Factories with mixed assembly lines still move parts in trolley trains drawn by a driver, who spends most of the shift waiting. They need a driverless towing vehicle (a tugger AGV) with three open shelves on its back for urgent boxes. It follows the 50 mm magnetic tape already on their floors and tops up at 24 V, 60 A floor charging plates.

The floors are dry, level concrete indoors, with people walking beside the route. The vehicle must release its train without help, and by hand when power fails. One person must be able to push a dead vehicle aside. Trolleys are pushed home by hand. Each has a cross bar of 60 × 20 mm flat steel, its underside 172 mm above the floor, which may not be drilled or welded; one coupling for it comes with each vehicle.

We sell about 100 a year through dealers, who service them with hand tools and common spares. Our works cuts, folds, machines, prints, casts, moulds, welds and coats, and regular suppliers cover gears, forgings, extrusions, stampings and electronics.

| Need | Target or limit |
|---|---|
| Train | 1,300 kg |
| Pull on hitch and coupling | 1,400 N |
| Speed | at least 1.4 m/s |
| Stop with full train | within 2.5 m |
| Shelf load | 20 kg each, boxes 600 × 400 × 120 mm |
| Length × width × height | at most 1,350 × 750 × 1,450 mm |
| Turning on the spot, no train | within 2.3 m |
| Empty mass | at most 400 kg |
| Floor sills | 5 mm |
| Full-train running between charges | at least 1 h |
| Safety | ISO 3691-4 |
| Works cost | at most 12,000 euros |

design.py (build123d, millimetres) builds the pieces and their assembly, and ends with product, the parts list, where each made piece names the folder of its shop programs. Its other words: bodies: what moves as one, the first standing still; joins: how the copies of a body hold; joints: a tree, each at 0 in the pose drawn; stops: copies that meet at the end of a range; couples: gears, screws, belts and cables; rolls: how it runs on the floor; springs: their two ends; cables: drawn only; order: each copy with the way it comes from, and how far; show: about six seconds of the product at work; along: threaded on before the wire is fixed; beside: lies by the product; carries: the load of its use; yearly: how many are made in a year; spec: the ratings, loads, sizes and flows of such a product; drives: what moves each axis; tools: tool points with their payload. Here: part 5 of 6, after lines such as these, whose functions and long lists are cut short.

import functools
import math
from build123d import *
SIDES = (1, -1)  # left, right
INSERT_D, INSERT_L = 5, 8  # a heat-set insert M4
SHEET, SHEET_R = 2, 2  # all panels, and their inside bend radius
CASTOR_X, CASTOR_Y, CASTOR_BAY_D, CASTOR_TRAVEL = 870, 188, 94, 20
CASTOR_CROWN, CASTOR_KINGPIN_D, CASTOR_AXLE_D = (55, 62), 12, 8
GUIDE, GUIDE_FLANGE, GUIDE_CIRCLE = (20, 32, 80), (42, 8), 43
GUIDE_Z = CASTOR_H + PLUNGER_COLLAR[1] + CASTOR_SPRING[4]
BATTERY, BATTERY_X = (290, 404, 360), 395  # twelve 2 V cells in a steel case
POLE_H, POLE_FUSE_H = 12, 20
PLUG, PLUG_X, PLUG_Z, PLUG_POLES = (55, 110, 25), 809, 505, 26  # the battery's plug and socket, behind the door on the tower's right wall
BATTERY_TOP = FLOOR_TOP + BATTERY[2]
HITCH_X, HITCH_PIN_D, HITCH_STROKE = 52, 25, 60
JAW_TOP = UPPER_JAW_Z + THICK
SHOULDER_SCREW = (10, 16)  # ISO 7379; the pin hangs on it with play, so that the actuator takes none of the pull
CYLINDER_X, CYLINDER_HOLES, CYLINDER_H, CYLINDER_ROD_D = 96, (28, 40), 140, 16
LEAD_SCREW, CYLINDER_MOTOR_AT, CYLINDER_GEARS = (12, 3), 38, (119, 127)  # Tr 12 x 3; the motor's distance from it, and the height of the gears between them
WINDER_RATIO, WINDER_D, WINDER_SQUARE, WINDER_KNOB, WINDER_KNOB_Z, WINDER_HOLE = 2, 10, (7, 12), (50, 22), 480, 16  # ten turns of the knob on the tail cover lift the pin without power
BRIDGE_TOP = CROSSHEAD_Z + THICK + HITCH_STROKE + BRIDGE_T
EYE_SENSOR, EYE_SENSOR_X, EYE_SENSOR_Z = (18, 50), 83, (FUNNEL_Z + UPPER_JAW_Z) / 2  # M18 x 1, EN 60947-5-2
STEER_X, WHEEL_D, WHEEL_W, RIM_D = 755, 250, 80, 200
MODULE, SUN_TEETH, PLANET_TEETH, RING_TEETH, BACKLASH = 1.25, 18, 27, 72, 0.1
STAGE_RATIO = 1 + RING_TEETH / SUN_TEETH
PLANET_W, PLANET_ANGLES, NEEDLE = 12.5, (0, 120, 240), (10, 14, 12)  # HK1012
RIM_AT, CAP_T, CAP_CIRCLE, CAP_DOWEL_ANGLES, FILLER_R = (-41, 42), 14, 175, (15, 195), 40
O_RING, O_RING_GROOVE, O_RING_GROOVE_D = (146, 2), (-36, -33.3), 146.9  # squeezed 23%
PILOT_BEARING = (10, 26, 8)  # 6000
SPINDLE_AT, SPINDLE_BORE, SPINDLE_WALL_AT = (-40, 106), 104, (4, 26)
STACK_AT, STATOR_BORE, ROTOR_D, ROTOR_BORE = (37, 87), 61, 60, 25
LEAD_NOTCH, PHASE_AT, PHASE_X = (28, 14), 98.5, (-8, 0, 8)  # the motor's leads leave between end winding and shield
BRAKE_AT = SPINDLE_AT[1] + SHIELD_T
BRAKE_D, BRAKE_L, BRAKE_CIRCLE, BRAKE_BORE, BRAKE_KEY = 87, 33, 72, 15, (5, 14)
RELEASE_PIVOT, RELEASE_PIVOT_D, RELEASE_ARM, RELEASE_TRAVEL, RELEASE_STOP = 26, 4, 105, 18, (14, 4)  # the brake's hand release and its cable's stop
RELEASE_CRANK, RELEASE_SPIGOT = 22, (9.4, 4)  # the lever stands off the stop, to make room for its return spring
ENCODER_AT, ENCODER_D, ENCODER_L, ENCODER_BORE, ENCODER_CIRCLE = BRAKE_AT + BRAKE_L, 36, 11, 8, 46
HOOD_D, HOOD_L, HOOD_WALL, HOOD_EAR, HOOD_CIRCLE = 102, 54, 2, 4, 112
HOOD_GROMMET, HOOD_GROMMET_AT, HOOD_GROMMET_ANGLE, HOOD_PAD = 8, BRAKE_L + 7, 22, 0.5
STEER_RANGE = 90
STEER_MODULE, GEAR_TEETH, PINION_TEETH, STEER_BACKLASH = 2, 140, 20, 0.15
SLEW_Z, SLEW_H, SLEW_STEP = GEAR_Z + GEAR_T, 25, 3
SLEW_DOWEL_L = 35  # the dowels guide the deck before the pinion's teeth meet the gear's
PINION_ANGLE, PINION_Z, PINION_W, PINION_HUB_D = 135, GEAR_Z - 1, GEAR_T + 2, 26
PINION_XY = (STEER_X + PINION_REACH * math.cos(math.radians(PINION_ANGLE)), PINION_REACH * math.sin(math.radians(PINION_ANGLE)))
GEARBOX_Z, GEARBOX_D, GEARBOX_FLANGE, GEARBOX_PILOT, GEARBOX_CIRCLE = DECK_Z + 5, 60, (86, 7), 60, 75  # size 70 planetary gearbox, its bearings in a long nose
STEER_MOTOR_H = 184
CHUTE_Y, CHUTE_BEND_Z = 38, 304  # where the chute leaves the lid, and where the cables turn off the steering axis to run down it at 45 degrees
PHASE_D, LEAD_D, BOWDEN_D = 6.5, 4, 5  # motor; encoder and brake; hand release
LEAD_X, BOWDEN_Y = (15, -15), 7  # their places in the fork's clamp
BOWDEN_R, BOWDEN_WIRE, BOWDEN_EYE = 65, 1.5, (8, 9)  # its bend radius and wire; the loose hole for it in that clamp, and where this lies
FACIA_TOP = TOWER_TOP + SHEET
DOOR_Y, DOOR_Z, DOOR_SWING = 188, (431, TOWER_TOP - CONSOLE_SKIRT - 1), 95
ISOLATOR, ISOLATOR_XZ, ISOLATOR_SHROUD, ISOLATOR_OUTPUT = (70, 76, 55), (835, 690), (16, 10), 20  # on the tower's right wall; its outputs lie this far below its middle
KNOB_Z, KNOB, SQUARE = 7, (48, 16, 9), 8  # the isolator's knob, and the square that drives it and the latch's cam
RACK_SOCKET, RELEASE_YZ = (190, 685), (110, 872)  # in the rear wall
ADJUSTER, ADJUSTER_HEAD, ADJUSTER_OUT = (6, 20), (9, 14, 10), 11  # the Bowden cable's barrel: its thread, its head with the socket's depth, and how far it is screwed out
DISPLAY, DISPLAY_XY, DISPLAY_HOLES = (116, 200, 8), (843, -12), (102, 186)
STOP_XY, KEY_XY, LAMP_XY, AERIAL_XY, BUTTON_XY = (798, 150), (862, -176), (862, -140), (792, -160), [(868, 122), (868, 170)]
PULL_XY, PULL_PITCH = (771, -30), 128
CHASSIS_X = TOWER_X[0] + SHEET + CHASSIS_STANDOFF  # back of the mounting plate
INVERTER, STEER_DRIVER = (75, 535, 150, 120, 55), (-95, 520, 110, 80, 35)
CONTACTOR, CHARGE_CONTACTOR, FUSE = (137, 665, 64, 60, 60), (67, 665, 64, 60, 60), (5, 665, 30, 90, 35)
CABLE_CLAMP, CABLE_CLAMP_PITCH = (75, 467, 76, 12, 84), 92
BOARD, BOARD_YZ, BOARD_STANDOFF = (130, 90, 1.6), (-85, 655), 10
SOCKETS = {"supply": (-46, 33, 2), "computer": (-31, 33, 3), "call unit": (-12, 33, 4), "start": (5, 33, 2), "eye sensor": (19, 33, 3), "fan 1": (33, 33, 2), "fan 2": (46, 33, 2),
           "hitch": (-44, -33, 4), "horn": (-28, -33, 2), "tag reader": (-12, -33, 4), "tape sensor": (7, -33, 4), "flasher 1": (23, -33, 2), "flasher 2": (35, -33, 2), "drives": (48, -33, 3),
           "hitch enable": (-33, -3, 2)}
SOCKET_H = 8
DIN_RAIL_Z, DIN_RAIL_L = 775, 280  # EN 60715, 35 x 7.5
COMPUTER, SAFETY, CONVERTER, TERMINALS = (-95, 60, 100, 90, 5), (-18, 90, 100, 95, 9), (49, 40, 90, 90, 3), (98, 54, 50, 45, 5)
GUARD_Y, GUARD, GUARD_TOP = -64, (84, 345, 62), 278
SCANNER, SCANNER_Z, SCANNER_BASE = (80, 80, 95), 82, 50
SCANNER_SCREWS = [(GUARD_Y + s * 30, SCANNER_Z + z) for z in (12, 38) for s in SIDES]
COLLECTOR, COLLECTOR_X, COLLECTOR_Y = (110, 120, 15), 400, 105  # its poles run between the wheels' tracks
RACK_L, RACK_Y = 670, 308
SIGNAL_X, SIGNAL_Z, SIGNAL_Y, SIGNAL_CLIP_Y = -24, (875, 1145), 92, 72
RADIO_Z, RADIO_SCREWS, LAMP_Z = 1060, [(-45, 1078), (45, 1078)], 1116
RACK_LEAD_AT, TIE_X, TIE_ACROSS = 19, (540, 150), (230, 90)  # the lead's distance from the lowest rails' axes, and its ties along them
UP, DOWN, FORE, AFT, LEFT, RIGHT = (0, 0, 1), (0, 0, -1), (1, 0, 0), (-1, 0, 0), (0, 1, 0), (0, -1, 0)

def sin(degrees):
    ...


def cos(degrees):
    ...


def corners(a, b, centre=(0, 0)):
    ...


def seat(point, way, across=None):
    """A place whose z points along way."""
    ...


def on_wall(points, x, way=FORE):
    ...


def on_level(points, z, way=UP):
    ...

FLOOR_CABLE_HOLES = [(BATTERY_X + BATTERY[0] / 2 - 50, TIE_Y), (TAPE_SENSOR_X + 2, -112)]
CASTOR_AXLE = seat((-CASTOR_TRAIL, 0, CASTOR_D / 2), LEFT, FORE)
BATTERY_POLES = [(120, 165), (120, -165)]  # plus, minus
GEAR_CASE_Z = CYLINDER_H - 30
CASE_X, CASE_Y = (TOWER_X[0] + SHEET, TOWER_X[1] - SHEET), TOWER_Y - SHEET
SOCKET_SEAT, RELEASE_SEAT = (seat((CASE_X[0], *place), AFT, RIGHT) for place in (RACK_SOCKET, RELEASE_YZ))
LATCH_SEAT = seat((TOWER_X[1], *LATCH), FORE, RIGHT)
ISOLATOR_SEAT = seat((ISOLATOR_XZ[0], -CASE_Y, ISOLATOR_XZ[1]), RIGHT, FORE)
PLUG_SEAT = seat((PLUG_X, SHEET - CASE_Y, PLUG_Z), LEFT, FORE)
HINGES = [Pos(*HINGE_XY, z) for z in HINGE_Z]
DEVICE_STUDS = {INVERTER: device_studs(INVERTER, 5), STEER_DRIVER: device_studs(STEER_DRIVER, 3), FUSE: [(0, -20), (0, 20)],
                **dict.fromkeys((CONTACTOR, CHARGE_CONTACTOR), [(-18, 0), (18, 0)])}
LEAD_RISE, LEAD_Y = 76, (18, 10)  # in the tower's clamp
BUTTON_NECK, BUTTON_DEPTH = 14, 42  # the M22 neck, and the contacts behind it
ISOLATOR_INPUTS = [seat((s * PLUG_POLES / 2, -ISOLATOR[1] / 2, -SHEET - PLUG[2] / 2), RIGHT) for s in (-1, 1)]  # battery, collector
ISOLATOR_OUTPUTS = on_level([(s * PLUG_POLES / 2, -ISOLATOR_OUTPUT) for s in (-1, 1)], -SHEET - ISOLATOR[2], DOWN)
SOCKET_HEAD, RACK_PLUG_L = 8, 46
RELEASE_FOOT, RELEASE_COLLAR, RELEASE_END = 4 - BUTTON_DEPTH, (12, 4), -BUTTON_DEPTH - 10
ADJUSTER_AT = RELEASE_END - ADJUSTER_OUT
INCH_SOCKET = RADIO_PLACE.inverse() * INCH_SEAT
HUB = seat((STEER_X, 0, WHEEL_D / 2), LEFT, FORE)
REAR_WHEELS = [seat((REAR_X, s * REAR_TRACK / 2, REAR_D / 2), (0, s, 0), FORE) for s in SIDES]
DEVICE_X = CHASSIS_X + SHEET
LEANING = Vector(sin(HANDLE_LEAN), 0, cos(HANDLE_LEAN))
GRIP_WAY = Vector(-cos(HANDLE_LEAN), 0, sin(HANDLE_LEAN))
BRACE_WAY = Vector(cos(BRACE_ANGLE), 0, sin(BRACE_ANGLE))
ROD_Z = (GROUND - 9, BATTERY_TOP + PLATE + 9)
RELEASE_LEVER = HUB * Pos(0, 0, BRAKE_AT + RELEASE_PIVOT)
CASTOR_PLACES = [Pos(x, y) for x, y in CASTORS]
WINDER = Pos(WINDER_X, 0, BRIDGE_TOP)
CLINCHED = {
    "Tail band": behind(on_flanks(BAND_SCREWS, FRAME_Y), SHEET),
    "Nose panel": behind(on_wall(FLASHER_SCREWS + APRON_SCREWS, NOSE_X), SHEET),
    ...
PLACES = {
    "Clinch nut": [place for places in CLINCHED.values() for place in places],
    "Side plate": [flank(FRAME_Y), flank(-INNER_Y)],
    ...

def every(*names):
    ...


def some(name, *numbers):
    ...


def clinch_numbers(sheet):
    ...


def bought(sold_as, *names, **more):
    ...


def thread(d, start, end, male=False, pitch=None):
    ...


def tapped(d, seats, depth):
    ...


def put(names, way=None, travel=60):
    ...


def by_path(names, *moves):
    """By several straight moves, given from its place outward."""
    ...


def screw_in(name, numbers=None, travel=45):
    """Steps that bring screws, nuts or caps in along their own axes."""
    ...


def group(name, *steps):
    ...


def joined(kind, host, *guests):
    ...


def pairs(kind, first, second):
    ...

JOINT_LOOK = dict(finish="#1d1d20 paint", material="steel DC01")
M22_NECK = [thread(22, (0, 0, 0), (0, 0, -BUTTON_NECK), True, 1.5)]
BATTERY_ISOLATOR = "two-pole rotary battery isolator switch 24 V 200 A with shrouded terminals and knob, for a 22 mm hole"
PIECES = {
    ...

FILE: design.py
    **bought("split rubber grommet 28 x 14 for three 6.5 mm leads", "Motor grommet", finish="black rubber", material="rubber NBR"),
    **bought("inductive sensor M18 x 1, 24 V 0.3 W, PNP, 8 mm", "Eye sensor", finish="nickel", grams=50, threads=[thread(EYE_SENSOR[0], (0, 0, 0), (0, 0, EYE_SENSOR[1]), True, 1)]),
    **bought("sensor lock nut M18 x 1", "Sensor nut", finish="nickel", material="brass", threads=[thread(EYE_SENSOR[0], (0, 0, 0), (0, 0, 4), pitch=1)]),
    **bought("shoulder screw ISO 7379 10 x 16, M8", "Shoulder screw", finish="blackened steel", material="steel", threads=[thread(8, (0, 0, -SHOULDER_SCREW[1]), (0, 0, -SHOULDER_SCREW[1] - 13), True)]),
    **bought("charging collector, two sprung poles, 24 V 60 A", "Charging collector", finish="black plastic", grams=600),
    **bought("magnetic tape guide sensor 24 V 1 W, CAN", "Tape sensor", finish="black plastic", grams=250),
    **bought("RFID floor tag reader 24 V 2 W, CAN", "Tag reader", finish="black plastic", grams=200),
    **bought("safety laser scanner 24 V 6 W, 270 degrees, 5 m", "Scanner", finish="#26262a plastic", grams=800,
             threads=tapped(5, on_wall([(y - GUARD_Y, z - SCANNER_Z) for y, z in SCANNER_SCREWS], 0, AFT), 12)),
    **bought("warning sounder 24 V 3 W", "Horn", finish="black plastic", grams=120, threads=[thread(8, (0, 0, 0), (0, 0, -12), True)]),
    **bought("traction inverter 24 V 150 A with key input, pre-charge and safe torque off, CAN", "Traction inverter", finish="aluminium", material="aluminium", grams=1400),
    **bought("servo driver 24 V 30 A with key input, pre-charge and safe torque off, CAN", "Steering driver", finish="#2b4a7a paint", material="aluminium", grams=350),
    **bought("contactor 24 V 150 A with mirror contact", "Contactor", finish="black plastic", grams=450),
    **bought("fuse holder with strip fuse 80 A", "Charge fuse", finish="black plastic", grams=120),
    **bought("strain relief clamp for five cables", "Cable clamp", finish="black plastic", grams=80),
    **bought("split strain relief block for five cables, with a guide hole", "Fork clamp", finish="black plastic", grams=25),
    **bought("top-hat rail EN 60715 35 x 7.5 x 280", "Top-hat rail", finish="zinc steel", material="steel"),
    **bought("rail computer 24 V 8 W with CAN and radio, clip-on", "Route computer", finish="#8a8d92 plastic", grams=450),
    **bought("two-channel safety controller with speed monitor and relay outputs, 24 V 8 W, clip-on", "Safety controller", finish="yellow plastic", grams=600),
    **bought("DC converter 24 V to 24 V 150 W, clip-on", "Converter", finish="#8a8d92 plastic", grams=500),
    **bought("terminal block with fuses of 30 A and 10 A and two supply diodes, clip-on", "Terminal block", finish="#b9b5a6 plastic", grams=150),
    **bought("fan 80 x 25, 24 V 2 W", "Fan", finish="black plastic", grams=80),
    **bought("wire fan guard 80", "Fan guard", finish="chrome", material="steel", grams=20),
    **bought("air filter 120 with ring grille", "Door filter", finish="#2c2c30 plastic", grams=70),
    **bought("louvred air filter 80", "Rear filter", finish="#77777e plastic", grams=35),
    **bought("touch display 7 inch, 24 V 6 W", "Display", finish="#8f98b4 plastic", grams=600, threads=tapped(4, on_level(corners(*DISPLAY_HOLES), 0, DOWN), 7)),
    **bought("bow handle 128", "Console handle", finish="black plastic", grams=50, threads=tapped(4, on_level([(0, s * PULL_PITCH / 2) for s in SIDES], 0, DOWN), 10)),
    **bought("emergency stop button 22 mm, two break contacts 24 V 3 A", "Stop button", finish="#d8262c plastic", grams=60, threads=M22_NECK),
    **bought("emergency stop backing disc", "Stop disc", finish="yellow plastic", grams=4),
    **bought("key switch 22 mm, 24 V 3 A", "Key switch", finish="black plastic", grams=70, threads=M22_NECK),
    **bought("push button 22 mm, 24 V 3 A", "Push button", finish="#b9bcc2 plastic", grams=30, threads=M22_NECK),
    **bought("green LED pilot lamp 22 mm, 24 V 0.5 W", "Power lamp", finish="#2fbf7f plastic", grams=25, threads=M22_NECK),
    **bought(BATTERY_ISOLATOR, "Main switch", finish="black plastic", grams=380,
             threads=[thread(22, (0, 0, -SHEET), (0, 0, KNOB_Z), True, 1.5), *tapped(4, [Pos(0, 0, KNOB_Z + 3)], 10)]),
    **bought(BATTERY_ISOLATOR, "Switch knob", finish="black plastic", grams=10),
    **bought("eight-pole panel socket M12 for a 22 mm hole, 24 V 2 A", "Rack socket", finish="black plastic", grams=30, threads=[*M22_NECK, thread(12, (0, 0, SOCKET_HEAD), (0, 0, 0), pitch=1)]),
    **bought("eight-pole keyed cable plug M12, 24 V 2 A", "Rack plug", finish="black plastic", grams=20, threads=[thread(12, (0, 0, 0), (0, 0, -7), True, 1)]),
    **bought("cable tie 4.8 wide", "Cable tie", finish="black plastic", material="PA6", flexible=True),
    **bought("dome aerial 2.4 GHz", "Aerial", finish="black plastic", grams=90, threads=M22_NECK),
    **bought("ring nut M22 x 1.5", "Ring nut", finish="black plastic", grams=3, threads=[thread(22, (0, 0, 0), (0, 0, 6), pitch=1.5)]),
    **bought("amber LED flasher 24 V 2 W", "Flasher", finish="#9a8a4e plastic", grams=35),
    **bought("radio call unit with aerial, 24 V 3 W", "Call unit", finish="#1d1d20 plastic", grams=400,
             threads=tapped(4, on_wall([(y, z - RADIO_Z) for y, z in RADIO_SCREWS], 0, AFT), 10) + tapped(12, on_wall([(0, LAMP_Z - RADIO_Z)], 0, AFT) + [INCH_SOCKET], 14)),
    **bought("hold-to-run push button M12, two make contacts 24 V 1 A", "Inch button", finish="black plastic", grams=15, threads=[thread(12, (0, 0, 0), (0, 0, -12), True)]),
    **bought("blue LED signal lamp 24 V 3 W", "Blue lamp", finish="#2f7fd0 plastic", grams=50, threads=[thread(12, (0, 0, 0), (0, 0, -12), True)]),
    **bought("pipe clamp joint 28, corner, with M6 bolts", "Corner joint", "Foot joint", grams=150, **JOINT_LOOK),
    **bought("pipe clamp joint 28, tee, with M6 bolt", "Upright joint", "Gate joint", grams=90, **JOINT_LOOK),
    **bought("pipe clamp joint 28, cross, with M6 bolts", "Cross joint", grams=140, **JOINT_LOOK),
    **bought("pipe clamp joint 28, gusseted tee, with M6 bolt", "Leg joint", grams=190, **JOINT_LOOK),
    **bought("pipe clamp joint 28, angle, with M6 bolt", "Brace joint", grams=120, **JOINT_LOOK),
    **bought("pipe clamp joint 28, angled cross, with M6 bolts", "Handle foot", grams=150, **JOINT_LOOK),
    **bought("pipe clamp joint 28, short corner, with M6 bolt", "Handle head", grams=120, **JOINT_LOOK),
    **bought("flanged clamp collar for 28 pipe", "Stub collar", finish="black plastic", material="PA6"),
    **bought("shelf clip for 28 pipe, zinc", "Side clip", finish="zinc steel", material="steel DC01"),
    **bought("shelf clip for 28 pipe, black", "End clip", **JOINT_LOOK),
    **bought("panel clip for 28 pipe, M4", "Panel clip", **JOINT_LOOK, threads=tapped(4, [seat((SIGNAL_X + SHEET, 0, 0), AFT)], 8)),
    **bought("pipe cap 28, black", "Pipe cap", finish="black plastic", material="TPE", grams=4),
    **bought("pipe cap 28, yellow", "Yellow cap", finish="#e9c81e plastic", material="TPE", grams=4),
    **bought("rubber grommet for a 20 mm hole in 6 mm plate", "Floor grommet", finish="black rubber", material="rubber"),
    **bought("rubber grommet for a 14 mm hole in 2 mm sheet", "Panel grommet", finish="black rubber", material="rubber"),
    **bought("rubber grommet for an 8 mm hole in a 2 mm wall", "Hood grommet", finish="black rubber", material="rubber"),
    **bought("rubber grip sleeve 28", "Grip sleeve", finish="black rubber", material="rubber"),
    **bought(f"ROD M6x{ROD_Z[1] - ROD_Z[0]}", "Tie rod"),
    **bought(f"ORING {O_RING[0]}x{O_RING[1]}", "Cap seal"),
    **bought("copper sealing washer DIN 7603 A 6 x 10", "Sealing washer", finish="copper", material="copper"),
    # The wheel nuts, the castors' stems and the screws of castors, hitch, drive, steering, tower and stubs go in with medium thread locker
    **bought("ISO10511 M4", "Fan nut", "Bonding nut"),
    **bought("ISO7040 M5", "Plug nut"),
    **bought("ISO7040 M6", "Tie nut"),
    **bought("ISO10511 M20x1.5", "Axle nut"),
    **bought("ISO4032 M20x1.5", "Wheel nut"),
    **bought("ISO4035 M6", "Adjuster nut"),
    **bought(f"INSERT M4x{INSERT_L}", "Pillar insert"),
    **bought("CLINCH M4", "Clinch nut"),
    **bought("TAPPING 3.5x9.5", "Shelf screw"),
    **bought("ISO7089 M20", "Axle washer"),
    **bought("ISO4026 M3x3", "Encoder set screw"),
    **bought("ISO2338 5x10", "Ring gear pin"),
    **bought("ISO2338 8x24", "Cap dowel"),
    **bought(f"ISO2338 8x{SLEW_DOWEL_L}", "Ring dowel"),
    **bought("ISO2338 6x24", "Leg dowel"),
    **bought("STANDOFF M5x10", "Plate standoff"),
    **bought("STANDOFF M3x10", "Board standoff"),
    **bought("ISO4762 M3x6", "Board screw"),
    **bought("ISO4762 M3x8", "Encoder screw"),
    **bought("ISO4762 M4x10", "Hood screw"),
    **bought("ISO4762 M4x12", "Splash screw"),
    **bought("ISO4762 M4x20", "Fork clamp screw"),
    **bought("ISO4762 M4x40", "Brake screw"),
    **bought("ISO4762 M5x12", "Cylinder screw", "Gearbox screw"),
    **bought("ISO4762 M5x16", "Sensor screw", "Shield screw", "Pinion screw", "Guide screw"),
    **bought("ISO4762 M5x25", "Reader screw"),
    **bought("ISO4762 M6x10", "Filling plug"),
    **bought("ISO4762 M6x14", "Bracket screw"),
    **bought("ISO4762 M6x16", "Bridge screw"),
    **bought("ISO4762 M8x12", "Stop screw"),
    **bought("ISO4762 M8x16", "Plunger screw"),
    **bought("ISO4762 M8x20", "Tower screw", "Tyre screw"),
    **bought("ISO4762 M8x25", "Crosshead screw", "Cap screw"),
    **bought("ISO4762 M8x30", "Post screw", finish="blackened steel"),
    **bought("ISO4762 M8x35", "Spindle screw"),
    **bought("ISO4762 M8x40", "Funnel screw"),
    **bought("ISO4762 M10x25", "Leg screw"),
    **bought("ISO4762 M10x30", "Inner ring screw", "Deck screw"),
    **bought("ISO4762 M10x35", "Outer ring screw"),
    **bought("ISO4762 M12x20", "Stub screw"),
    **bought("ISO7380 M4x6", "Rail screw"),
    **bought("ISO7380 M4x8", "Band screw", "Guard screw", "Number screw", "Slope screw"),
    **bought("ISO7380 M4x8", "Door screw", "Hinge screw", "Sill screw", "Console screw", "Apron screw", "Signal screw", finish="blackened steel"),
    **bought("ISO7380 M4x10", "Device screw", "Bonding screw", "Display screw"),
    **bought("ISO7380 M4x10", "Filter screw", "Rear filter screw", "Knob screw", "Hitch knob screw", finish="blackened steel"),
    **bought("ISO7380 M4x14", "Flasher screw", finish="blackened steel"),
    **bought("ISO7380 M4x35", "Fan screw"),
    **bought("ISO7380 M5x8", "Plate screw", "Bumper screw", "Side screw"),
    **bought("ISO7380 M5x8", "Panel screw", "Scanner panel screw", finish="blackened steel"),
    **bought("flanged button head screw ISO 7380-2 M5 x 8, yellow head", "Cover screw", finish="#e6c93c paint", material="steel", threads=[thread(5, (0, 0, 0), (0, 0, -8), True)]),
    **bought("ISO7380 M5x12", "Scanner screw"),
    **bought("ISO7380 M5x35", "Plug screw", finish="blackened steel"),
    **bought("flanged button head screw ISO 7380-2 M5 x 8", "Latch screw", finish="zinc steel", material="steel", threads=[thread(5, (0, 0, 0), (0, 0, -8), True)]),
}

CASTOR_NAMES = ((1, "left castor"), (2, "right castor"))
BODIES = {
    "frame": ["Floor-1"],
    "fork": every("Slewing ring inner", "Steering gear", "Inner ring screw", "Stop screw", "Fork leg", "Leg screw", "Leg dowel", "Spindle", "Spindle screw", "Ring gear", "Ring gear pin",
                  "Stator", "Shaft seal", "Front bearing outer", "Back bearing outer", "Wheel bearing inner", "Bearing sleeve", "Circlip", "End shield", "Shield screw", "Brake",
                  "Brake screw", "Encoder", "Encoder screw", "Brake hood", "Hood grommet", "Hood screw", "Motor grommet", "Wave spring", "Release spring",
                  "Splash lid", "Splash screw", "Pillar insert", "Fork clamp", "Fork clamp screw"),
    "drive wheel": every("Rim", "Drive tyre", "Drive tyre band", "Tyre screw", "Hub cap", "Cap screw", "Cap dowel", "Cap pin", "Cap seal", "Filling plug", "Sealing washer",
                         "Wheel bearing outer", "Hub seal", "Pilot bearing outer") + some("Thrust washer", 4, 5, 6, 10, 11, 12),
    "carrier": every("Carrier", "Carrier pin", "Output sun", "Pilot bearing inner") + some("Thrust washer", 1, 2, 3, 7, 8, 9),
    "rotor": every("Motor shaft", "Rotor", "Input sun", "Front bearing inner", "Back bearing inner", "Brake disc", "Brake key", "Brake circlip", "Encoder hub", "Encoder set screw"),
    **{f"planet {k}": [f"Planet-{k}", f"Needle bearing-{k}"] for k in range(1, 7)},
    "pinion": every("Steering shaft", "Pinion", "Pinion key", "Pinion washer", "Pinion screw"),
    **{name: [f"Rear hub-{k}", f"Rear tyre-{k}", f"Rear tyre band-{k}", *some("Rear bearing outer", 2 * k - 1, 2 * k)] for k, name in ((1, "left wheel"), (2, "right wheel"))},
    "hitch pin": every("Hitch pin", "Shoulder screw", "Crosshead", "Crosshead screw", "Hitch rod"),
    "release handle": every("Release handle"),
    "release lever": every("Release lever"),
    "hitch screw": every("Hitch screw"),
    "hitch knob": every("Hitch spindle", "Hitch knob", "Hitch knob screw"),
    **{f"{name} plunger": [f"{piece}-{k}" for piece in ("Castor plunger", "Plunger washer", "Plunger screw", "Castor head")] for k, name in CASTOR_NAMES},
    **{f"{name} fork": [f"Castor fork-{k}"] for k, name in CASTOR_NAMES},
    **{f"{name} wheel": [f"Castor wheel-{k}"] for k, name in CASTOR_NAMES},
    "door": every("Door", "Door filter", "Filter screw", "Bonding screw", "Bonding nut", "Hinge arm", "Door screw", "Latch housing") + ["Ring nut-10", *some("Clinch nut", *clinch_numbers("Door"))],
    "latch": every("Latch wing", "Latch cam", "Latch screw"),
}


def clinch(sheet):
    return [put(f"{sheet}-1"), *screw_in("Clinch nut", clinch_numbers(sheet), 6)]


def level_clamps(k):
    """Level k of the rack, from 0."""
    corner, side, cross = (some(name, *range(n * k + 1, n * k + n + 1)) for name, n in (("Corner joint", 4), ("Side rail", 2), ("Cross rail", 2)))
    return [*joined("clamp", side[0], *corner[2:], *some("Side clip", *range(6 * k + 1, 6 * k + 4))),
            *joined("clamp", side[1], *corner[:2], *some("Side clip", *range(6 * k + 4, 6 * k + 7))),
            *joined("clamp", cross[0], corner[0], corner[3], f"End clip-{2 * k + 1}"),
            *joined("clamp", cross[1], corner[1], corner[2], f"End clip-{2 * k + 2}"),
            *pairs("clamp", corner, ["Rear post-2", "Front post-2", "Front post-1", "Rear post-1"])]


def side_clamps(k):
    """The left (1) or right (2) side of the rack."""
    a, b, gate = 2 * k - 1, 2 * k, ("Left gate rail-1", "Right gate rail-1")[k - 1]
    return [*joined("clamp", f"Foot joint-{a}", f"Rack stub-{a}", f"Foot rail-{k}", f"Rack leg-{k}"),
            *joined("clamp", f"Foot joint-{b}", f"Rack stub-{b}", f"Foot rail-{k}", f"Front post-{k}"),
            *joined("clamp", f"Brace joint-{a}", f"Rack leg-{k}", f"Brace-{k}"),
            *joined("clamp", f"Brace joint-{b}", f"Front post-{k}", f"Brace-{k}"),
            *joined("clamp", f"Leg joint-{k}", f"Rack leg-{k}", f"Side rail-{k}"),
            *joined("clamp", f"Upright joint-{k}", "Cross rail-1", f"Rear upright-{k}"),
            *joined("clamp", f"Cross joint-{k}", "Cross rail-3", f"Rear upright-{k}", f"Rear upright-{k + 2}"),
            *joined("clamp", f"Upright joint-{k + 2}", "Cross rail-4", f"Front upright-{k}"),
            *joined("clamp", f"Gate joint-{a}", f"Front post-{k}", gate),
            *joined("clamp", f"Gate joint-{b}", f"Front upright-{k}", gate),
            *joined("clamp", f"Handle foot-{k}", "Cross rail-5", f"Rear upright-{k + 2}", f"Handle post-{k}"),
            *joined("clamp", f"Handle head-{k}", f"Handle post-{k}", "Handle bar-1", f"Handle grip-{k}"),
            [f"Panel clip-{k}", "Cross rail-5", "clamp"]]


JOINS = [
    # MAG fillet welds
    *joined("weld", "Floor-1", *every("Side plate", "Rear wall", "Mid wall", "Front wall", "Battery angle", "Battery stop")),
    *[[side, other, "weld"] for side in every("Side plate") for other in ("Rear wall-1", "Mid wall-1")],
    *pairs("weld", every("Ledge"), every("Side plate")),
    *joined("weld", "Front wall-1", *every("Ledge")),
    *pairs("weld", every("Castor bracket"), every("Side plate")),
    *joined("weld", "Front wall-1", *every("Castor bracket")),
    *pairs("weld", every("Cover rail"), every("Side plate")),
    *[[cheek, jaw, "weld"] for cheek in every("Cheek") for jaw in ("Lower jaw-1", "Upper jaw-1")],
    *joined("weld", "Rear wall-1", *every("Cheek", "Upper jaw", "Lower jaw")),
    *joined("weld", "Coupling stand-1", "Drawbar-1", "Coupling fork-1", "Coupling rib-1"),
    ["Coupling rib-1", "Drawbar-1", "weld"],
    *pairs("press", every("Hitch bush"), every("Upper jaw", "Lower jaw")),
    *pairs("press", every("Rear tyre band"), every("Rear hub")),
    *pairs("press", every("Rear bearing outer"), some("Rear hub", 1, 1, 2, 2)),
    *joined("press", "Spindle-1", "Stator-1", "Shaft seal-1", *every("Ring gear pin")),
    ["Ring gear-1", "Spindle-1", "glue"],
    ["Circlip-1", "Spindle-1", "snap"],
    ["Brake circlip-1", "Motor shaft-1", "snap"],
    *joined("press", "Motor shaft-1", "Rotor-1", "Input sun-1", "Front bearing inner-1", "Back bearing inner-1"),
    *joined("press", "Carrier-1", "Output sun-1", *every("Carrier pin")),
    *pairs("press", every("Needle bearing"), every("Planet")),
    *joined("press", "Rim-1", *every("Wheel bearing outer", "Hub seal", "Cap dowel")),
    *joined("press", "Hub cap-1", *every("Cap pin", "Pilot bearing outer")),
    *joined("press", "Fork leg-1", *every("Leg dowel")),
    *joined("press", "Splash lid-1", *every("Pillar insert")),
    *joined("press", "Slewing ring outer-1", *every("Ring dowel")),
    *[join for sheet in CLINCHED for join in joined("press", f"{sheet}-1", *some("Clinch nut", *clinch_numbers(sheet)))],
    *joined("press", "Tower-1", *every("Plate standoff")),
    *joined("press", "Mounting plate-1", *every("Board standoff")),
    *joined("clamp", "Top-hat rail-1", *every("Route computer", "Safety controller", "Converter", "Terminal block")),
    *pairs("clamp", every("Stub collar"), every("Rack stub")),
    *[join for k in range(3) for join in level_clamps(k)],
    *side_clamps(1),
    *side_clamps(2),
    *pairs("press", every("Pipe cap"), ["Rear post-2", "Front post-2", "Front post-1", "Rear post-1", "Rear post-1", "Rear post-2", "Handle bar-1", "Handle bar-1"]),
    *pairs("press", every("Yellow cap"), every("Front upright", "Handle grip")),
    *joined("snap", "Floor-1", *every("Floor grommet")),
    *pairs("snap", every("Panel grommet"), every("Nose panel", "Scanner guard")),
    *joined("snap", "Brake hood-1", *every("Hood grommet")),
    *pairs("tie", every("Cable tie"), ["Side rail-1"] * len(TIE_X) + ["Cross rail-1"] * len(TIE_ACROSS)),
    ["Grip sleeve-1", "Handle grip-2", "press"],
]


def hinge(name, on, moves, place, **more):
    return {"name": name, "type": "hinge", "on": on, "moves": moves, "at": list(place.position), "axis": [round(v) for v in Plane(place).z_dir], **more}


JOINTS = [
    hinge("steering", "frame", "fork", Pos(STEER_X, 0, SLEW_Z + SLEW_H / 2), range=[-STEER_RANGE, STEER_RANGE]),
    hinge("steering pinion", "frame", "pinion", Pos(*PINION_XY, GEARBOX_Z)),
    hinge("traction", "fork", "drive wheel", HUB),
    hinge("carrier", "fork", "carrier", HUB * Pos(0, 0, RIM_AT[0] - PILOT_BEARING[2] / 2)),
    hinge("rotor", "fork", "rotor", HUB * Pos(0, 0, sum(STACK_AT) / 2)),
    *[hinge(f"planet {k}", "carrier" if k <= 3 else "drive wheel", f"planet {k}", place * Pos(0, 0, PLANET_W / 2)) for k, place in enumerate(PLACES["Planet"], 1)],
    *[hinge(name, "frame", name, seat(place.position, LEFT)) for name, place in zip(("left wheel", "right wheel"), REAR_WHEELS)],
    {"name": "hitch", "type": "slide", "on": "frame", "moves": "hitch pin", "at": [HITCH_X, 0, JAW_TOP], "axis": list(UP), "range": [0, HITCH_STROKE]},
    {"name": "brake release", "type": "slide", "on": "frame", "moves": "release handle", "at": list(RELEASE_SEAT.position), "axis": list(AFT), "range": [0, RELEASE_TRAVEL],
     "holds_by": ["Release guide-1", "Release handle-1"]},
    hinge("release lever", "fork", "release lever", seat(RELEASE_LEVER.position, FORE)),
    hinge("hitch screw", "frame", "hitch screw", Pos(CYLINDER_X, 0, BRIDGE_TOP + GEAR_CASE_Z)),
    hinge("hitch knob", "frame", "hitch knob", WINDER * Pos(0, 0, CYLINDER_H)),
    *[joint for (_, name), place in zip(CASTOR_NAMES, CASTOR_PLACES) for joint in (
        {"name": f"{name} lift", "type": "slide", "on": "frame", "moves": f"{name} plunger", "at": list((place * Pos(0, 0, GUIDE_Z + GUIDE[2] / 2)).position), "axis": list(UP), "range": [0, CASTOR_TRAVEL]},
        hinge(f"{name} swivel", f"{name} plunger", f"{name} fork", place * Pos(0, 0, sum(CASTOR_CROWN) / 2)),
        hinge(f"{name} wheel", f"{name} fork", f"{name} wheel", place * CASTOR_AXLE))],
    hinge("door", "frame", "door", HINGES[0], range=[0, DOOR_SWING], after={"latch": 90}, holds_by=["Latch cam-1", "Tower-1"]),
    hinge("latch", "door", "latch", LATCH_SEAT, range=[0, 90], holds_by=["Latch housing-1", "Latch wing-1"]),
]

PLANET_RATIO = -RING_TEETH / PLANET_TEETH
COUPLES = [
    {"follows": "steering pinion", "drive": "steering", "ratio": -GEAR_TEETH / PINION_TEETH, "between": ["Pinion-1", "Steering gear-1"]},
    *[{"follows": f"planet {k}", "drive": "traction", "ratio": PLANET_RATIO, "between": [f"Planet-{k}", "Ring gear-1"], "planet": True} for k in (4, 5, 6)],
    {"follows": "carrier", "drive": "traction", "ratio": STAGE_RATIO, "between": ["Output sun-1", "Planet-4"], "planet": True},
    *[{"follows": f"planet {k}", "drive": "carrier", "ratio": PLANET_RATIO, "between": [f"Planet-{k}", "Ring gear-1"], "planet": True} for k in (1, 2, 3)],
    {"follows": "rotor", "drive": "carrier", "ratio": STAGE_RATIO, "between": ["Input sun-1", "Planet-1"], "planet": True},
    {"follows": "release lever", "drive": "brake release", "ratio": math.degrees(1 / RELEASE_ARM), "cable": True},
    {"follows": "hitch screw", "drive": "hitch", "ratio": -360 / LEAD_SCREW[1], "between": ["Hitch screw-1", "Hitch rod-1"], "unit": True},
    {"follows": "hitch knob", "drive": "hitch screw", "ratio": -1 / WINDER_RATIO, "between": ["Hitch spindle-1", "Hitch screw-1"], "unit": True},
]


def rear_wheel_steps(k):
    out, inward = (LEFT, RIGHT)[k - 1], (RIGHT, LEFT)[k - 1]
    bearing = lambda n: [f"Rear bearing inner-{n}", f"Rear bearing outer-{n}"]
    return [group(f"rear wheel {k}", put(f"Rear hub-{k}"), put([f"Rear tyre-{k}", f"Rear tyre band-{k}"], out), put(bearing(2 * k - 1), inward), put(f"Rear spacer-{k}", out), put(bearing(2 * k), out),
                  put(f"Rear axle-{k}", inward, 90), put(f"Axle washer-{k}", out, 30), put(f"Wheel nut-{k}", out, 30)),
            put(f"@rear wheel {k}", DOWN, 180), put(f"Axle nut-{k}", inward, 30)]

def castor_steps(k):
    """The screw on top draws the plunger up, and so preloads its spring."""
    castor, under_ledge = [f"Castor {part}-{k}" for part in ("head", "fork", "wheel")], [[0, 0, 25], [0, -SIDES[k - 1] * 90, 0], [0, 0, 200]]
    return [put(f"Castor guide-{k}", DOWN, 220), *screw_in("Guide screw", range(4 * k - 3, 4 * k + 1)),
            group(f"castor {k}", put(f"Castor plunger-{k}"), put(castor, DOWN, 30), put(f"Castor spring-{k}", UP, 140)), put(f"@castor {k}", DOWN, 220),
            by_path(f"Plunger washer-{k}", *under_ledge), put(f"Plunger screw-{k}", UP, 30)]


def planet_steps(numbers, pin):
    """Each planet goes onto its pin between two washers, and the pin is pressed in by its head."""
    return [step for n, k in enumerate(numbers, 1) for step in (
        group(f"planet {k}", put(f"Planet-{k}"), put(f"Needle bearing-{k}", LEFT, 20), put(f"Thrust washer-{k + 6}", LEFT, 10), put(f"{pin}-{n}", LEFT, 35), put(f"Thrust washer-{k}", RIGHT, 20)),
        put(f"@planet {k}", LEFT, 40))]


def both_rings(name, k=1):
    return [f"{name} inner-{k}", f"{name} outer-{k}"]


def threaded_on(names, way, travel):
    """One after the other, from the far end of a pipe."""
    return [put(name, way, travel) for name in names]


def level_steps(k, rear, front):
    """Level k from 0; rear and front: what sits on its cross rails, from right to left."""
    steps = []
    for n, joints in ((1, (4, 3)), (2, (1, 2))):
        clips = some("Side clip", *range(6 * k + 3 * n - 2, 6 * k + 3 * n + 1))
        riders = clips[:1] + [f"Leg joint-{n}"] * (k == 0) + clips[1:]
        steps.append(group(f"side {k}.{n}", put(f"Side rail-{2 * k + n}"), *threaded_on(riders, FORE, RACK_L),
                           put(f"Corner joint-{4 * k + joints[0]}", AFT), put(f"Corner joint-{4 * k + joints[1]}", FORE)))
    for n, riders in ((1, rear), (2, front)):
        steps.append(group(f"cross {k}.{n}", put(f"Cross rail-{2 * k + n}"), *threaded_on(riders, LEFT, 2 * RACK_Y)))
    return [*steps, group(f"level {k}", put(f"@side {k}.2"), put(f"@cross {k}.1", LEFT), put(f"@cross {k}.2", LEFT),
                          put(f"Shelf-{k + 1}", LEFT, 2 * RACK_Y), put(f"@side {k}.1", LEFT), *screw_in("Shelf screw", range(8 * k + 1, 8 * k + 9)))]


def foot_steps(k):
    out, a, b = (LEFT, RIGHT)[k - 1], 2 * k - 1, 2 * k
    return [group(f"foot {k}", put(f"Foot rail-{k}"), put(f"Foot joint-{a}", AFT), put(f"Foot joint-{b}", FORE)), put(f"@foot {k}", out, 80)]


def brace_steps(k):
    return [group(f"brace {k}", put(f"Brace-{k}"), put(f"Brace joint-{2 * k - 1}", -BRACE_WAY), put(f"Brace joint-{2 * k}", BRACE_WAY)), put(f"@brace {k}", DOWN, 300)]


def gate_steps(k, rail):
    out, inward = (LEFT, RIGHT)[k - 1], (RIGHT, LEFT)[k - 1]
    return [group(f"gate {k}", put(rail), put(f"Gate joint-{2 * k - 1}", out), put(f"Gate joint-{2 * k}", inward)), put(f"@gate {k}", UP, 120)]


ORDER = [
    put("Floor-1"), put(every("Battery angle", "Battery stop"), UP), put("Mid wall-1", UP), put("Front wall-1", FORE), put("Rear wall-1", UP),
    put("Side plate-1", LEFT), put("Side plate-2", RIGHT), put(every("Castor bracket"), UP, 260), put(every("Ledge"), UP, 120), put(every("Cover rail"), UP),
    group("jaws", put("Lower jaw-1"), put("Cheek-1", LEFT), put("Cheek-2", RIGHT), put("Upper jaw-1", UP)), put("@jaws", AFT, 150),
    *rear_wheel_steps(1), *rear_wheel_steps(2),
    *castor_steps(1), *castor_steps(2),
    *screw_in("Hitch bush"), group("funnel", put("Hitch funnel-1"), put("Eye sensor-1", FORE), put("Sensor nut-1", FORE)), put("@funnel", AFT, 140), *screw_in("Funnel screw"),
    put("Hitch pin-1", UP, 120),
    group("hitch drive", put("Hitch bridge-1"), put(every("Hitch cylinder", "Hitch rod", "Hitch screw", "Hitch spindle"), UP, 90), *screw_in("Cylinder screw"), put("Crosshead-1", DOWN), put("Crosshead screw-1", DOWN)),
    put("@hitch drive", UP, 260), *screw_in("Bridge screw"), put("Shoulder screw-1", UP, 35),
    put(every("Charging collector", "Tape sensor", "Tag reader"), DOWN), *screw_in("Sensor screw"), *screw_in("Reader screw"), *screw_in("Floor grommet", travel=15),
    group("rotor", put("Motor shaft-1"), put("Rotor-1", LEFT, 130), put(both_rings("Front bearing"), RIGHT), put(both_rings("Back bearing"), LEFT, 90)),
    group("shield", put("End shield-1"), put("Wave spring-1", RIGHT, 20)),
    group("carrier", put("Carrier-1"), put("Output sun-1", RIGHT), *planet_steps((1, 2, 3), "Carrier pin")),
    group("rim", put("Rim-1"), put(both_rings("Wheel bearing", 2), LEFT), put("Hub seal-1", LEFT), put(every("Cap dowel"), RIGHT)),
    group("cap", put("Hub cap-1"), put("Cap seal-1", LEFT, 20), put(both_rings("Pilot bearing"), LEFT), *planet_steps((4, 5, 6), "Cap pin")),
    group("turntable", put("Steering gear-1"), group("splash lid", put("Splash lid-1"), *screw_in("Pillar insert", travel=15), put("Fork clamp-1", UP), *screw_in("Fork clamp screw")),
          put("@splash lid", DOWN, 90), *screw_in("Splash screw")),
    # The outer ring lies on the anvil for this press, so that none of its force goes through the balls
    group("slewing ring", put(both_rings("Slewing ring")), put(every("Ring dowel"), UP)),
    group("deck", put("Deck-1"), put(["Steering motor-1", "Steering shaft-1"], UP, 80), *screw_in("Gearbox screw", travel=200),
          put("Pinion key-1", (cos(PINION_ANGLE + 180), sin(PINION_ANGLE + 180), 0), 10), put("Pinion-1", DOWN), put("Pinion washer-1", DOWN), put("Pinion screw-1", DOWN)),
    group("drive", put("Spindle-1"), put("Fork leg-1", LEFT), *screw_in("Spindle screw"), put("Stator-1", LEFT, 90), put("Motor grommet-1", LEFT, 20),
          put("Shaft seal-1", RIGHT), put("@rotor", LEFT, 110), put("@shield", LEFT, 80), *screw_in("Shield screw"),
          # A tube under the bare tail's shoulder takes the force of this press, so that none goes through the bearings
          put("Input sun-1", RIGHT, 90),
          put("Brake key-1", FORE, 10), put(every("Brake", "Brake disc", "Release lever"), LEFT), *screw_in("Brake screw"), put("Brake circlip-1", LEFT, 40),
          # Squeezed, the return spring goes in from above between its two spigots
          put("Release spring-1", UP, 20),
          put(["Encoder-1", "Encoder hub-1"], LEFT), *screw_in("Encoder screw"), put("Encoder set screw-1", FORE, 10),
          put("Brake hood-1", LEFT), *screw_in("Hood screw"), *screw_in("Hood grommet", travel=15),
          put("Ring gear-1", RIGHT), *screw_in("Ring gear pin", travel=15), put("@carrier", RIGHT), put("@rim", RIGHT, 100),
          put("Bearing sleeve-1", RIGHT), put(both_rings("Wheel bearing"), RIGHT), put("Circlip-1", RIGHT, 20), put("@cap", RIGHT), *screw_in("Cap screw"), put("Sealing washer-1", RIGHT), put("Filling plug-1", RIGHT),
          put(every("Drive tyre", "Drive tyre band"), RIGHT, 110), *screw_in("Tyre screw"),
          put(every("Leg dowel"), UP), put("@turntable", UP), *screw_in("Leg screw"), put("@slewing ring", UP), *screw_in("Inner ring screw"),
          put("Stop screw-1", UP), put("@deck", UP, 90), *screw_in("Outer ring screw")),
    put("@drive", UP, 420), *screw_in("Deck screw"),
    put("Side panel-1", LEFT), put("Side panel-2", RIGHT), *screw_in("Rack stub"), *screw_in("Stub screw"), *screw_in("Stub collar", travel=90), put("Horn-1", UP),
    put("Battery-1", UP, 400), put("Main fuse-1", UP), put("Battery strap-1", UP), put(every("Tie rod"), UP, 420), *screw_in("Tie nut", travel=20),
    group("modules", put("Top-hat rail-1"), *threaded_on(every("Route computer", "Safety controller", "Converter", "Terminal block"), LEFT, DIN_RAIL_L)),
    group("electrics", *clinch("Mounting plate"), put(every("Board standoff"), AFT), put(every("Traction inverter", "Steering driver", "Contactor", "Charge fuse", "Cable clamp"), FORE, 90),
          *screw_in("Device screw"), put("@modules", FORE), *screw_in("Rail screw"), put("Vehicle board-1", FORE), *screw_in("Board screw")),
    group("tower", *clinch("Tower"), put(every("Plate standoff"), AFT)), put("@tower", UP), put(every("Foot bar"), UP), *screw_in("Tower screw"),
    put(every("Rack socket", "Release guide", "Release handle"), AFT), by_path(some("Ring nut", 8, 9), (60, 0, 0), (0, -40, 0), (120, 0, 0)),
    put("@electrics", FORE, 200), *screw_in("Plate screw"),
    group("adjuster", put("Release adjuster-1"), put("Adjuster nut-1", AFT, 20)), put("@adjuster", FORE, 20),
    by_path("Main switch-1", (0, 14, 0), (0, 0, -15), (0, 30, 0), (150, 0, 0)), by_path("Battery plug-1", (35, 0, 0), (0, 30, 0), (120, 0, 0)), *screw_in("Plug screw"), *screw_in("Plug nut", travel=15),
    *[by_path([f"Hinge block-{k}", f"Hinge arm-{k}"], (0, -35, 0), (60, 0, 0)) for k in (1, 2)], *screw_in("Hinge screw"), *screw_in("Ring nut", [7]),
    group("tail", *clinch("Tail band"), put("Tail bumper-1", DOWN, 120), *screw_in("Band screw")), put("@tail", AFT, 220),
    group("nose", *clinch("Nose panel")), put("@nose", FORE, 200), put("Nose bumper-1", FORE, 200), *screw_in("Panel screw"), *screw_in("Side screw"), *screw_in("Bumper screw"),
    put(every("Flasher"), FORE), *screw_in("Flasher screw"),
    by_path("Cowl-1", (0, 0, 40), (-300, 0, 0), (0, 0, 200)), put("Battery lid-1", UP, 160), put("Tail cover-1", UP, 160), *screw_in("Cover screw", travel=15),
    put("Hitch knob-1", UP), put("Hitch knob screw-1", UP), put("Switch knob-1", RIGHT), put("Knob screw-1", RIGHT),
    put("Rear filter-1", AFT), *screw_in("Rear filter screw"), put(every("Fan"), UP, 260), put(every("Fan guard"), LEFT), *screw_in("Fan screw"), *screw_in("Fan nut", travel=15),
    group("console", put("Console-1"), put("Facia-1", UP), put(every("Display", "Console handle", "Stop disc", "Key switch", "Power lamp", "Aerial", "Push button"), UP), put("Stop button-1", UP),
          *screw_in("Display screw"), *screw_in("Ring nut", range(1, 7))),
    put("@console", UP), *screw_in("Console screw"),
    group("door", *clinch("Door"), put(every("Door filter", "Bonding screw"), FORE), *screw_in("Filter screw"), put("Bonding nut-1", AFT),
          put(every("Latch housing", "Latch wing"), FORE), *screw_in("Ring nut", [10]), put("Latch cam-1", AFT), put("Latch screw-1", AFT)),
    by_path("@door", (0, 16, 0), (80, 0, 0)), *screw_in("Door screw"),
    group("sill", *clinch("Sill")), put("@sill", FORE), *screw_in("Sill screw"), put("Apron-1", FORE), *screw_in("Apron screw"), *screw_in("Slope screw"),
    put("Scanner bracket-1", FORE), *screw_in("Bracket screw"),
    group("guard", *clinch("Scanner guard")),
    group("scanner", put("Scanner panel-1"), put("Scanner-1", FORE), put("@guard", FORE), *screw_in("Scanner screw"), *screw_in("Guard screw")),
    put("@scanner", FORE), *screw_in("Scanner panel screw", travel=15), *screw_in("Panel grommet", travel=15),
    *level_steps(0, ["Upright joint-2", "End clip-1", "Upright joint-1"], ["End clip-2"]),
    *level_steps(1, ["Cross joint-2", "End clip-3", "Cross joint-1"], ["Upright joint-4", "Upright joint-3", "End clip-4"]),
    *level_steps(2, ["Handle foot-2", "Panel clip-2", "End clip-5", "Panel clip-1", "Handle foot-1"], ["End clip-6"]),
    group("handle", put("Handle bar-1"), put("Handle head-1", LEFT), put("Handle head-2", RIGHT), put(every("Handle grip"), GRIP_WAY), put("Grip sleeve-1", GRIP_WAY, 110)),
    group("signal", *clinch("Signal panel"), put("Call unit-1", FORE), *screw_in("Signal screw", [3, 4]), put(every("Blue lamp", "Number plate"), AFT), *screw_in("Number screw"), put("Inch button-1", RIGHT, 20)),
    # Unplugged, the rack lifts out of its four foot joints in one piece, which frees the lid and the battery
    group("rack", put("@level 0"), put(every("Rack leg"), DOWN, 100), put(every("Front post"), DOWN, 450), *brace_steps(1), *brace_steps(2),
          put(every("Rear post") + some("Rear upright", 1, 2), UP), put("@level 1", UP, 350),
          put(every("Front upright") + some("Rear upright", 3, 4), UP), *gate_steps(1, "Left gate rail-1"), *gate_steps(2, "Right gate rail-1"), *screw_in("Yellow cap", [1, 2]),
          put("@level 2", UP, 150), put(every("Handle post"), LEANING), put("@handle", LEANING), *screw_in("Yellow cap", [3, 4]), *screw_in("Pipe cap"),
          put("@signal", AFT, 80), *screw_in("Signal screw", [1, 2]), {**put(every("Cable tie")), "in_place": "tied"}),
    *foot_steps(1), *foot_steps(2), put("@rack", UP, 300), put("Rack plug-1", AFT, 12),
    group("coupling", put("Drawbar-1"), put("Coupling stand-1", UP), put("Coupling rib-1", UP), put("Coupling fork-1", UP), put(every("Clamp post"), UP), *screw_in("Post screw")),
    put("@coupling", UP),
]

RED, BLUE, ORANGE, SIGNAL = "red rubber", "blue rubber", "orange rubber", "black rubber"
BEND = 4  # a cable's bend radius, in diameters
LANE_Y, LANE_Z = -210, 372  # the signal loom runs aft along the battery's right side
LOOP_X, LOOP_Y, LOOP_Z, LOOP_PITCH = 680, -95, 346, 7.5  # the fork's cables lie one above the other in a slack turn round the steering axis, 0.55 m long
OVER_LOOP = 410
to = dict


def cable(d, finish, start, *legs, steered_below=0, radius=None, ends=()):
    """Straight runs with round bends. A leg is a point, or the coordinates that change; ends: the bodies that carry its first and last point."""
    points = [Vector(start)]
    for leg in legs:
        points.append(Vector(*(leg.get(k, v) for k, v in zip("xyz", points[-1]))) if isinstance(leg, dict) else Vector(leg))
    ways = [(b - a).normalized() for a, b in zip(points, points[1:])]
    needs = [0, *((radius or BEND * d) * math.tan(math.radians(u.get_angle(v)) / 2) for u, v in zip(ways, ways[1:])), 0]
    room = [min(1, ((b - a).length - 1) / max(p + q, 1)) for a, b, p, q in zip(points, points[1:], needs, needs[1:])]
    stations = [(points[0], ways[0])]
    for k in range(1, len(ways)):
        reach = needs[k] * min(room[k - 1], room[k])
        stations += [(points[k] - ways[k - 1] * reach, ways[k - 1]), (points[k] + ways[k] * reach, ways[k])]
    stations.append((points[-1], ways[-1]))
    through = [["fork" if p.Z < steered_below else "frame", [round(v, 1) for v in p], [round(v, 3) for v in way]] for p, way in stations]
    for k, body in zip((0, -1), ends):
        through[k][0] = body
    return {"d": d, "finish": finish, "through": through}


def stud(device, k, side=-1):
    """A ring lug's barrel below (-1) or above (1) a device's stud."""
    u, v = DEVICE_STUDS[device][k]
    return Vector(DEVICE_X + device[4] - 4, device[0] + u, device[1] + v + 5 * side)


def plug(device, offset):
    return Vector(DEVICE_X + device[4], device[0] + offset, device[1] + device[3] / 2 - 27)


def terminal(module, k, side):
    """Terminal k, counted from the middle, on a module's upper (1) or lower (-1) step."""
    y, width, height, depth, count = module
    return Vector(DEVICE_X + depth - 20, y + k * width / (count + 1), DIN_RAIL_Z + side * (height / 2 - 7))


def socket(name):
    return Vector(CHASSIS_X + BOARD_STANDOFF + BOARD[2] + SOCKET_H, BOARD_YZ[0] + SOCKETS[name][0], BOARD_YZ[1] + SOCKETS[name][1])


def patch(d, finish, start, end, x):
    """From one terminal forward to x, across, and back into another."""
    return cable(d, finish, start, to(x=x), to(y=end.Y, z=end.Z), end)


def to_console(d, start, x, place, depth=BUTTON_DEPTH):
    return cable(d, SIGNAL, start, to(x=x), to(z=start.Z + 44), to(x=place[0], y=place[1]), to(z=FACIA_TOP - depth))


def to_fork(d, finish, start, lead, level, lane, low, *legs):
    """Down through the tower's clamp, round the slack turn, through the fork's clamp, and down the chute to the height low."""
    x, y = STEER_X + lane[0], lane[1]
    bend = CHUTE_BEND_Z + y * (math.sqrt(2) - 1)
    return cable(d, finish, start, *lead, to(z=LOOP_Z + level * LOOP_PITCH), to(x=LOOP_X), to(y=LOOP_Y), to(x=x), to(y=y), to(z=bend), to(y=y + bend - low, z=low), *legs, steered_below=LOOP_Z - 1)


def phase(k):
    x, low = PHASE_X[k], CHUTE_BEND_Z - PHASE_AT
    return to_fork(PHASE_D, ORANGE, stud(INVERTER, k + 1), [], k + 2, (x, 0), low, to(z=WHEEL_D / 2 + SPINDLE_BORE / 2 - 4), to(y=PHASE_AT - 1, z=WHEEL_D / 2 + 36))


def to_hood(k, start, lead, *inside):
    """The encoder's (0) or the brake's (1) lead; inside: its points from its grommet."""
    grommet = PLACES["Hood grommet"][k]
    return to_fork(LEAD_D, SIGNAL, start, lead, k, (LEAD_X[k], 0), 214, *[(grommet * Pos(*p)).position for p in [(0, 0, 32), *inside]])


def bowden(d, finish, start, end, *ends):
    """From a depth in the handle's guide, down behind the door, along the steering axis and down the chute to a station of the hub."""
    height, bend = WHEEL_D / 2 + RELEASE_ARM, CHUTE_BEND_Z + BOWDEN_Y * (math.sqrt(2) - 1)
    return cable(d, finish, (RELEASE_SEAT * Pos(0, 0, start)).position, to(x=901), to(y=12, z=560), (STEER_X, BOWDEN_Y, 385), to(z=bend), to(y=BOWDEN_Y + bend - height, z=height), to(y=end),
                 steered_below=LOOP_Z - 1, radius=BOWDEN_R, ends=ends)


def over_tail(name, x, k):
    """The first legs of a cable of the loom that runs aft."""
    return socket(name), to(x=x), to(z=LANE_Z + 7 * k + 60), to(y=-112, z=LANE_Z + 7 * k + 25), to(x=x - 40, z=LANE_Z + 7 * k), to(x=730), to(x=640, y=LANE_Y), to(x=235)


def to_plug(colour, pole, s, y):
    """From a pole over the battery's front, along y over the slack turn, and through the arch up into its half of the plug."""
    return cable(9, colour, pole, to(z=472), to(x=570, y=y), to(x=640, z=OVER_LOOP), to(x=720), to(x=PLUG_X + s * PLUG_POLES / 2, y=PLUG_Y), to(z=PLUG_Z - PLUG[1] / 2))


def from_plug(colour, s, *legs):
    return cable(9, colour, (PLUG_X + s * PLUG_POLES / 2, PLUG_Y, PLUG_Z + PLUG[1] / 2), *legs)


def from_collector(colour, s, y, *legs):
    x, hole = FLOOR_CABLE_HOLES[0]
    return cable(6.5, colour, (COLLECTOR_X + 3.5 * s, COLLECTOR_Y + COLLECTOR[1] / 2, 26), to(y=hole - 3.5 * s), to(x=x + 3.5 * s - 60), to(x=x + 3.5 * s, y=hole, z=10), to(z=445 - 4 * s),
                 to(x=x + 3.5 * s - 10, y=100), (610, y, 425), to(x=680, z=OVER_LOOP + 4), *legs)


def to_steering_motor(d, colour, start, x, y, *lead):
    """Across the tower, above the slack turn, and up the motor."""
    return cable(d, colour, start, *lead, to(x=x, y=-80, z=OVER_LOOP - 12), to(y=y), to(x=715), to(z=STEER_PLUG.Z), to(x=STEER_PLUG.X))


def isolator(seats, pole):
    """The mouth of the shroud on the battery's (0) or the collector's (1) pole."""
    return (ISOLATOR_SEAT * seats[pole] * Pos(0, 0, ISOLATOR_SHROUD[1])).position


PLUS, MINUS = (Vector(BATTERY_X + x, y, BATTERY_TOP + POLE_H + rise) for (x, y), rise in zip(BATTERY_POLES, (POLE_FUSE_H, 0)))
PLUG_Y = PLUG_SEAT.position.Y + PLUG[2] / 2
STEER_PLUG = Vector(PINION_XY[0] + 20, PINION_XY[1], GEARBOX_Z + STEER_MOTOR_H + 7)
STUD_X = stud(CONTACTOR, 0).X

# Rails
#   The isolator on the tower's right wall has a pole for each source, battery and collector. Off, it leaves every rail dead, also on the charging station;
#     only its own shrouded inputs and the finger-safe plug under it stay live.
#   24 V traction: battery, 125 A fuse on its pole, plug, the isolator's first pole, first contactor; 16 mm2; 65 A at rated load, 140 A for seconds.
#   24 V charging: collector, the isolator's second pole, second contactor, 80 A fuse; 60 A on 10 mm2. Off the station the collector is dead, because that contactor is open.
#   24 V control: from between isolator and contactor over the terminal block (10 A) to the converter; 150 W, 6 A; 1.5 mm2.
#     A second diode there feeds it from behind the isolator's second pole, so that a charger wakes a vehicle whose battery is flat.
#   24 V key: from the control rail to both drives, 1 A each. It keeps their logic, encoders and CAN alive and pre-charges their capacitors; only then does the first contactor close.
#   3.3 V: the vehicle board's regulator, 0.15 A.   5 V: the inverter's and the steering driver's encoder outputs, 0.2 A each.
# Loads and inputs
#   Traction motor, 50 A and 100 A peak a phase: inverter, three cores of 10 mm2 through both clamps and the spindle's grommet. The fork's cables are made for torsion.
#   Traction encoder: the inverter's encoder input. Brake, 0.8 A: two contacts of the safety controller, in series with the inverter's request.
#   Steering motor, 11 A and 28 A peak, and its encoder: steering driver, fed from behind the first contactor over the terminal block (30 A) on 4 mm2.
#   Hitch actuator, 0.8 A, with its end switches: the board's bridge, whose supply runs through two contacts of the safety controller. Without power, the knob on the tail cover winds the pin up.
#   Eye sensor and start button: the board's inputs; the train is coupled when the eye is home and the pin is down. Horn, flashers and fans: the board's switches.
#   Tape sensor, tag reader, call unit (over the rack's plug; it lights the blue lamp): 24 V and CAN from the board. Power lamp: converter.
#   Display and aerial: route computer. One CAN bus joins computer, board, inverter and steering driver.
# Safety controller
#   Inputs: stop button, reset button, key switch, scanner, the release handle's contact, the first contactor's mirror contact, both encoders, tapped at the drives' plugs,
#     the inch button's two contacts, over the rack's plug, and the brake's armature switch, over the brake's lead. If the armature hasn't fallen with its coil off, the vehicle doesn't start.
#   Stop button, key or release handle: it cuts the first contactor, both drives' torque, the brake's coil and the hitch, until reset is pressed.
#   Scanner: a warning field slows the vehicle over the link to the route computer; a protective field stops it, then takes the torque off and sets the brake.
#   Speed and steering angle switch the scanner's fields. The wheel's speed is held to 0.19 m/s over the sine of the steering angle, and to 1.57 m/s at most:
#     full speed up to 7 degrees, 0.73 m/s at 15, 0.38 at 30, 0.19 at 90. So no corner swings faster than 0.3 m/s beside the body, where the scanner doesn't see.
#   Nothing watches the tail, so the vehicle never backs by itself. It backs only while the inch button is held, at 0.1 m/s and with the pull limited to 250 N, with horn and flashers.
CABLES = [
    to_plug(RED, PLUS, 1, 12),
    to_plug(BLUE, MINUS, -1, -20),
    from_plug(RED, 1, isolator(ISOLATOR_INPUTS, 0)),
    cable(9, RED, isolator(ISOLATOR_OUTPUTS, 0), to(y=-20), (845, 60, 600), to(x=STUD_X, y=stud(CONTACTOR, 0).Y), stud(CONTACTOR, 0)),
    from_plug(BLUE, -1, to(z=598), to(y=-50), to(x=822, y=stud(INVERTER, 0).Y), stud(INVERTER, 0, 1)),
    cable(9, RED, stud(CONTACTOR, 1), to(z=610), to(x=820, y=stud(INVERTER, 4).Y, z=560), stud(INVERTER, 4, 1)),
    from_collector(RED, 1, 42, to(x=725), to(x=877, y=PLUG_Y), to(z=570), to(x=isolator(ISOLATOR_INPUTS, 1).X, z=615), isolator(ISOLATOR_INPUTS, 1)),
    cable(6.5, RED, isolator(ISOLATOR_OUTPUTS, 1), to(y=-10), (858, 40, 622), to(x=STUD_X, y=stud(CHARGE_CONTACTOR, 1).Y), stud(CHARGE_CONTACTOR, 1)),
    from_collector(BLUE, -1, 64, to(x=790), to(x=832, y=stud(INVERTER, 0).Y + 10), to(z=460), stud(INVERTER, 0)),
    cable(6.5, RED, stud(CHARGE_CONTACTOR, 0), to(z=612), to(x=stud(FUSE, 0).X, y=FUSE[0]), stud(FUSE, 0)),
    cable(6.5, RED, stud(FUSE, 1, 1), to(z=718), to(x=STUD_X, y=stud(CONTACTOR, 0).Y), stud(CONTACTOR, 0, 1)),
    *[phase(k) for k in range(3)],
    to_hood(0, plug(INVERTER, LEAD_Y[0]), [to(x=DEVICE_X + LEAD_RISE)], (0, 0, (ENCODER_D - HOOD_D) / 2 - HOOD_PAD)),
    to_hood(1, terminal(SAFETY, 3, -1), [to(x=878), to(y=CABLE_CLAMP[0] + LEAD_Y[1], z=560), to(x=DEVICE_X + LEAD_RISE, z=510)], (0, 0, -10), (0, BRAKE_L - HOOD_GROMMET_AT, -24)),
    bowden(BOWDEN_D, SIGNAL, ADJUSTER_AT - ADJUSTER_HEAD[1] + ADJUSTER_HEAD[2], BRAKE_AT + RELEASE_STOP[1]),
    bowden(BOWDEN_WIRE, "steel", RELEASE_FOOT, BRAKE_AT + RELEASE_PIVOT + RELEASE_CRANK + 2, "release handle", "release lever"),
    cable(4, RED, stud(CONTACTOR, 1, 1), to(z=terminal(TERMINALS, 2, -1).Z - 30), to(y=terminal(TERMINALS, 2, -1).Y, x=835), to(z=terminal(TERMINALS, 2, -1).Z), terminal(TERMINALS, 2, -1)),
    cable(4, RED, terminal(TERMINALS, 2, 1), to(x=880), to(y=-10, z=600), to(z=470), to(x=800, y=stud(STEER_DRIVER, 2).Y), stud(STEER_DRIVER, 2)),
    cable(4, BLUE, stud(INVERTER, 0), to(z=440), to(x=800, y=stud(STEER_DRIVER, 1).Y), stud(STEER_DRIVER, 1)),
    to_steering_motor(8, ORANGE, stud(STEER_DRIVER, 0), 797, STEER_PLUG.Y + 5, to(z=440)),
    to_steering_motor(5, SIGNAL, plug(STEER_DRIVER, 18), 783, STEER_PLUG.Y - 7, to(x=842), to(y=-115, z=440)),
    patch(5, SIGNAL, plug(INVERTER, -18), plug(STEER_DRIVER, 9), 850),
    *[cable(4, colour, start, to(z=700), to(y=terminal(TERMINALS, k, -1).Y, z=730), to(z=terminal(TERMINALS, k, -1).Z), terminal(TERMINALS, k, -1))
      for colour, start, k in ((RED, stud(CONTACTOR, 0, 1), 1), (RED, stud(CHARGE_CONTACTOR, 1, 1), -1))],
    cable(4, BLUE, stud(INVERTER, 0, 1), to(z=530), to(x=845, y=terminal(TERMINALS, 0, -1).Y, z=600), to(z=terminal(TERMINALS, 0, -1).Z), terminal(TERMINALS, 0, -1)),
    patch(3, RED, terminal(TERMINALS, 0, 1), plug(INVERTER, 7), 893),
    patch(3, RED, terminal(TERMINALS, -1, 1), plug(STEER_DRIVER, -18), 888),
    patch(4, SIGNAL, terminal(TERMINALS, 1, 1), terminal(CONVERTER, 1, 1), 862),
    patch(4, SIGNAL, terminal(CONVERTER, 0, 1), terminal(SAFETY, 2, 1), 866),
    patch(4, SIGNAL, terminal(CONVERTER, -1, 1), terminal(COMPUTER, 2, 1), 874),
    patch(5, SIGNAL, terminal(CONVERTER, -1, -1), socket("supply"), 874),
    patch(4, SIGNAL, terminal(COMPUTER, -1, -1), socket("computer"), 860),
    patch(4, SIGNAL, socket("drives"), plug(STEER_DRIVER, -9), 826),
    *[patch(4, SIGNAL, terminal(module, k, -1), Vector(DEVICE_X + device[4] - 10, device[0], device[1] + 10), 884) for module, k, device in ((SAFETY, 4, CONTACTOR), (COMPUTER, 2, CHARGE_CONTACTOR))],
    # From the safety controller: torque off and encoder of each drive, the hitch's supply, and the link to the route computer
    *[patch(4, SIGNAL, terminal(SAFETY, k, -1), plug(device, offset), 870) for k, device, offset in ((2, INVERTER, LEAD_Y[0]), (1, INVERTER, -7), (-1, STEER_DRIVER, 18), (-2, STEER_DRIVER, 0))],
    patch(4, SIGNAL, terminal(SAFETY, -4, -1), socket("hitch enable"), 880),
    patch(4, SIGNAL, terminal(SAFETY, -3, 1), terminal(COMPUTER, 1, 1), 866),
    cable(3, SIGNAL, terminal(SAFETY, 4, 1), to(x=880), to(y=50, z=RELEASE_YZ[1]), to(x=CASE_X[0] + BUTTON_DEPTH - 8), to(y=RELEASE_YZ[0] - 9.5)),
    to_console(5, terminal(SAFETY, 0, 1), 886, STOP_XY),
    to_console(4, terminal(SAFETY, 1, 1), 898, BUTTON_XY[1]),
    to_console(4, terminal(SAFETY, -1, 1), 898, KEY_XY),
    to_console(5, terminal(COMPUTER, 0, 1), 866, DISPLAY_XY, 30),
    to_console(3, terminal(COMPUTER, -2, 1), 860, AERIAL_XY),
    *[cable(4, SIGNAL, start, to(x=898), to(z=820), to(x=x, y=y, z=880), to(z=FACIA_TOP - BUTTON_DEPTH)) for start, (x, y) in ((socket("start"), BUTTON_XY[0]), (terminal(CONVERTER, 0, -1), LAMP_XY))],
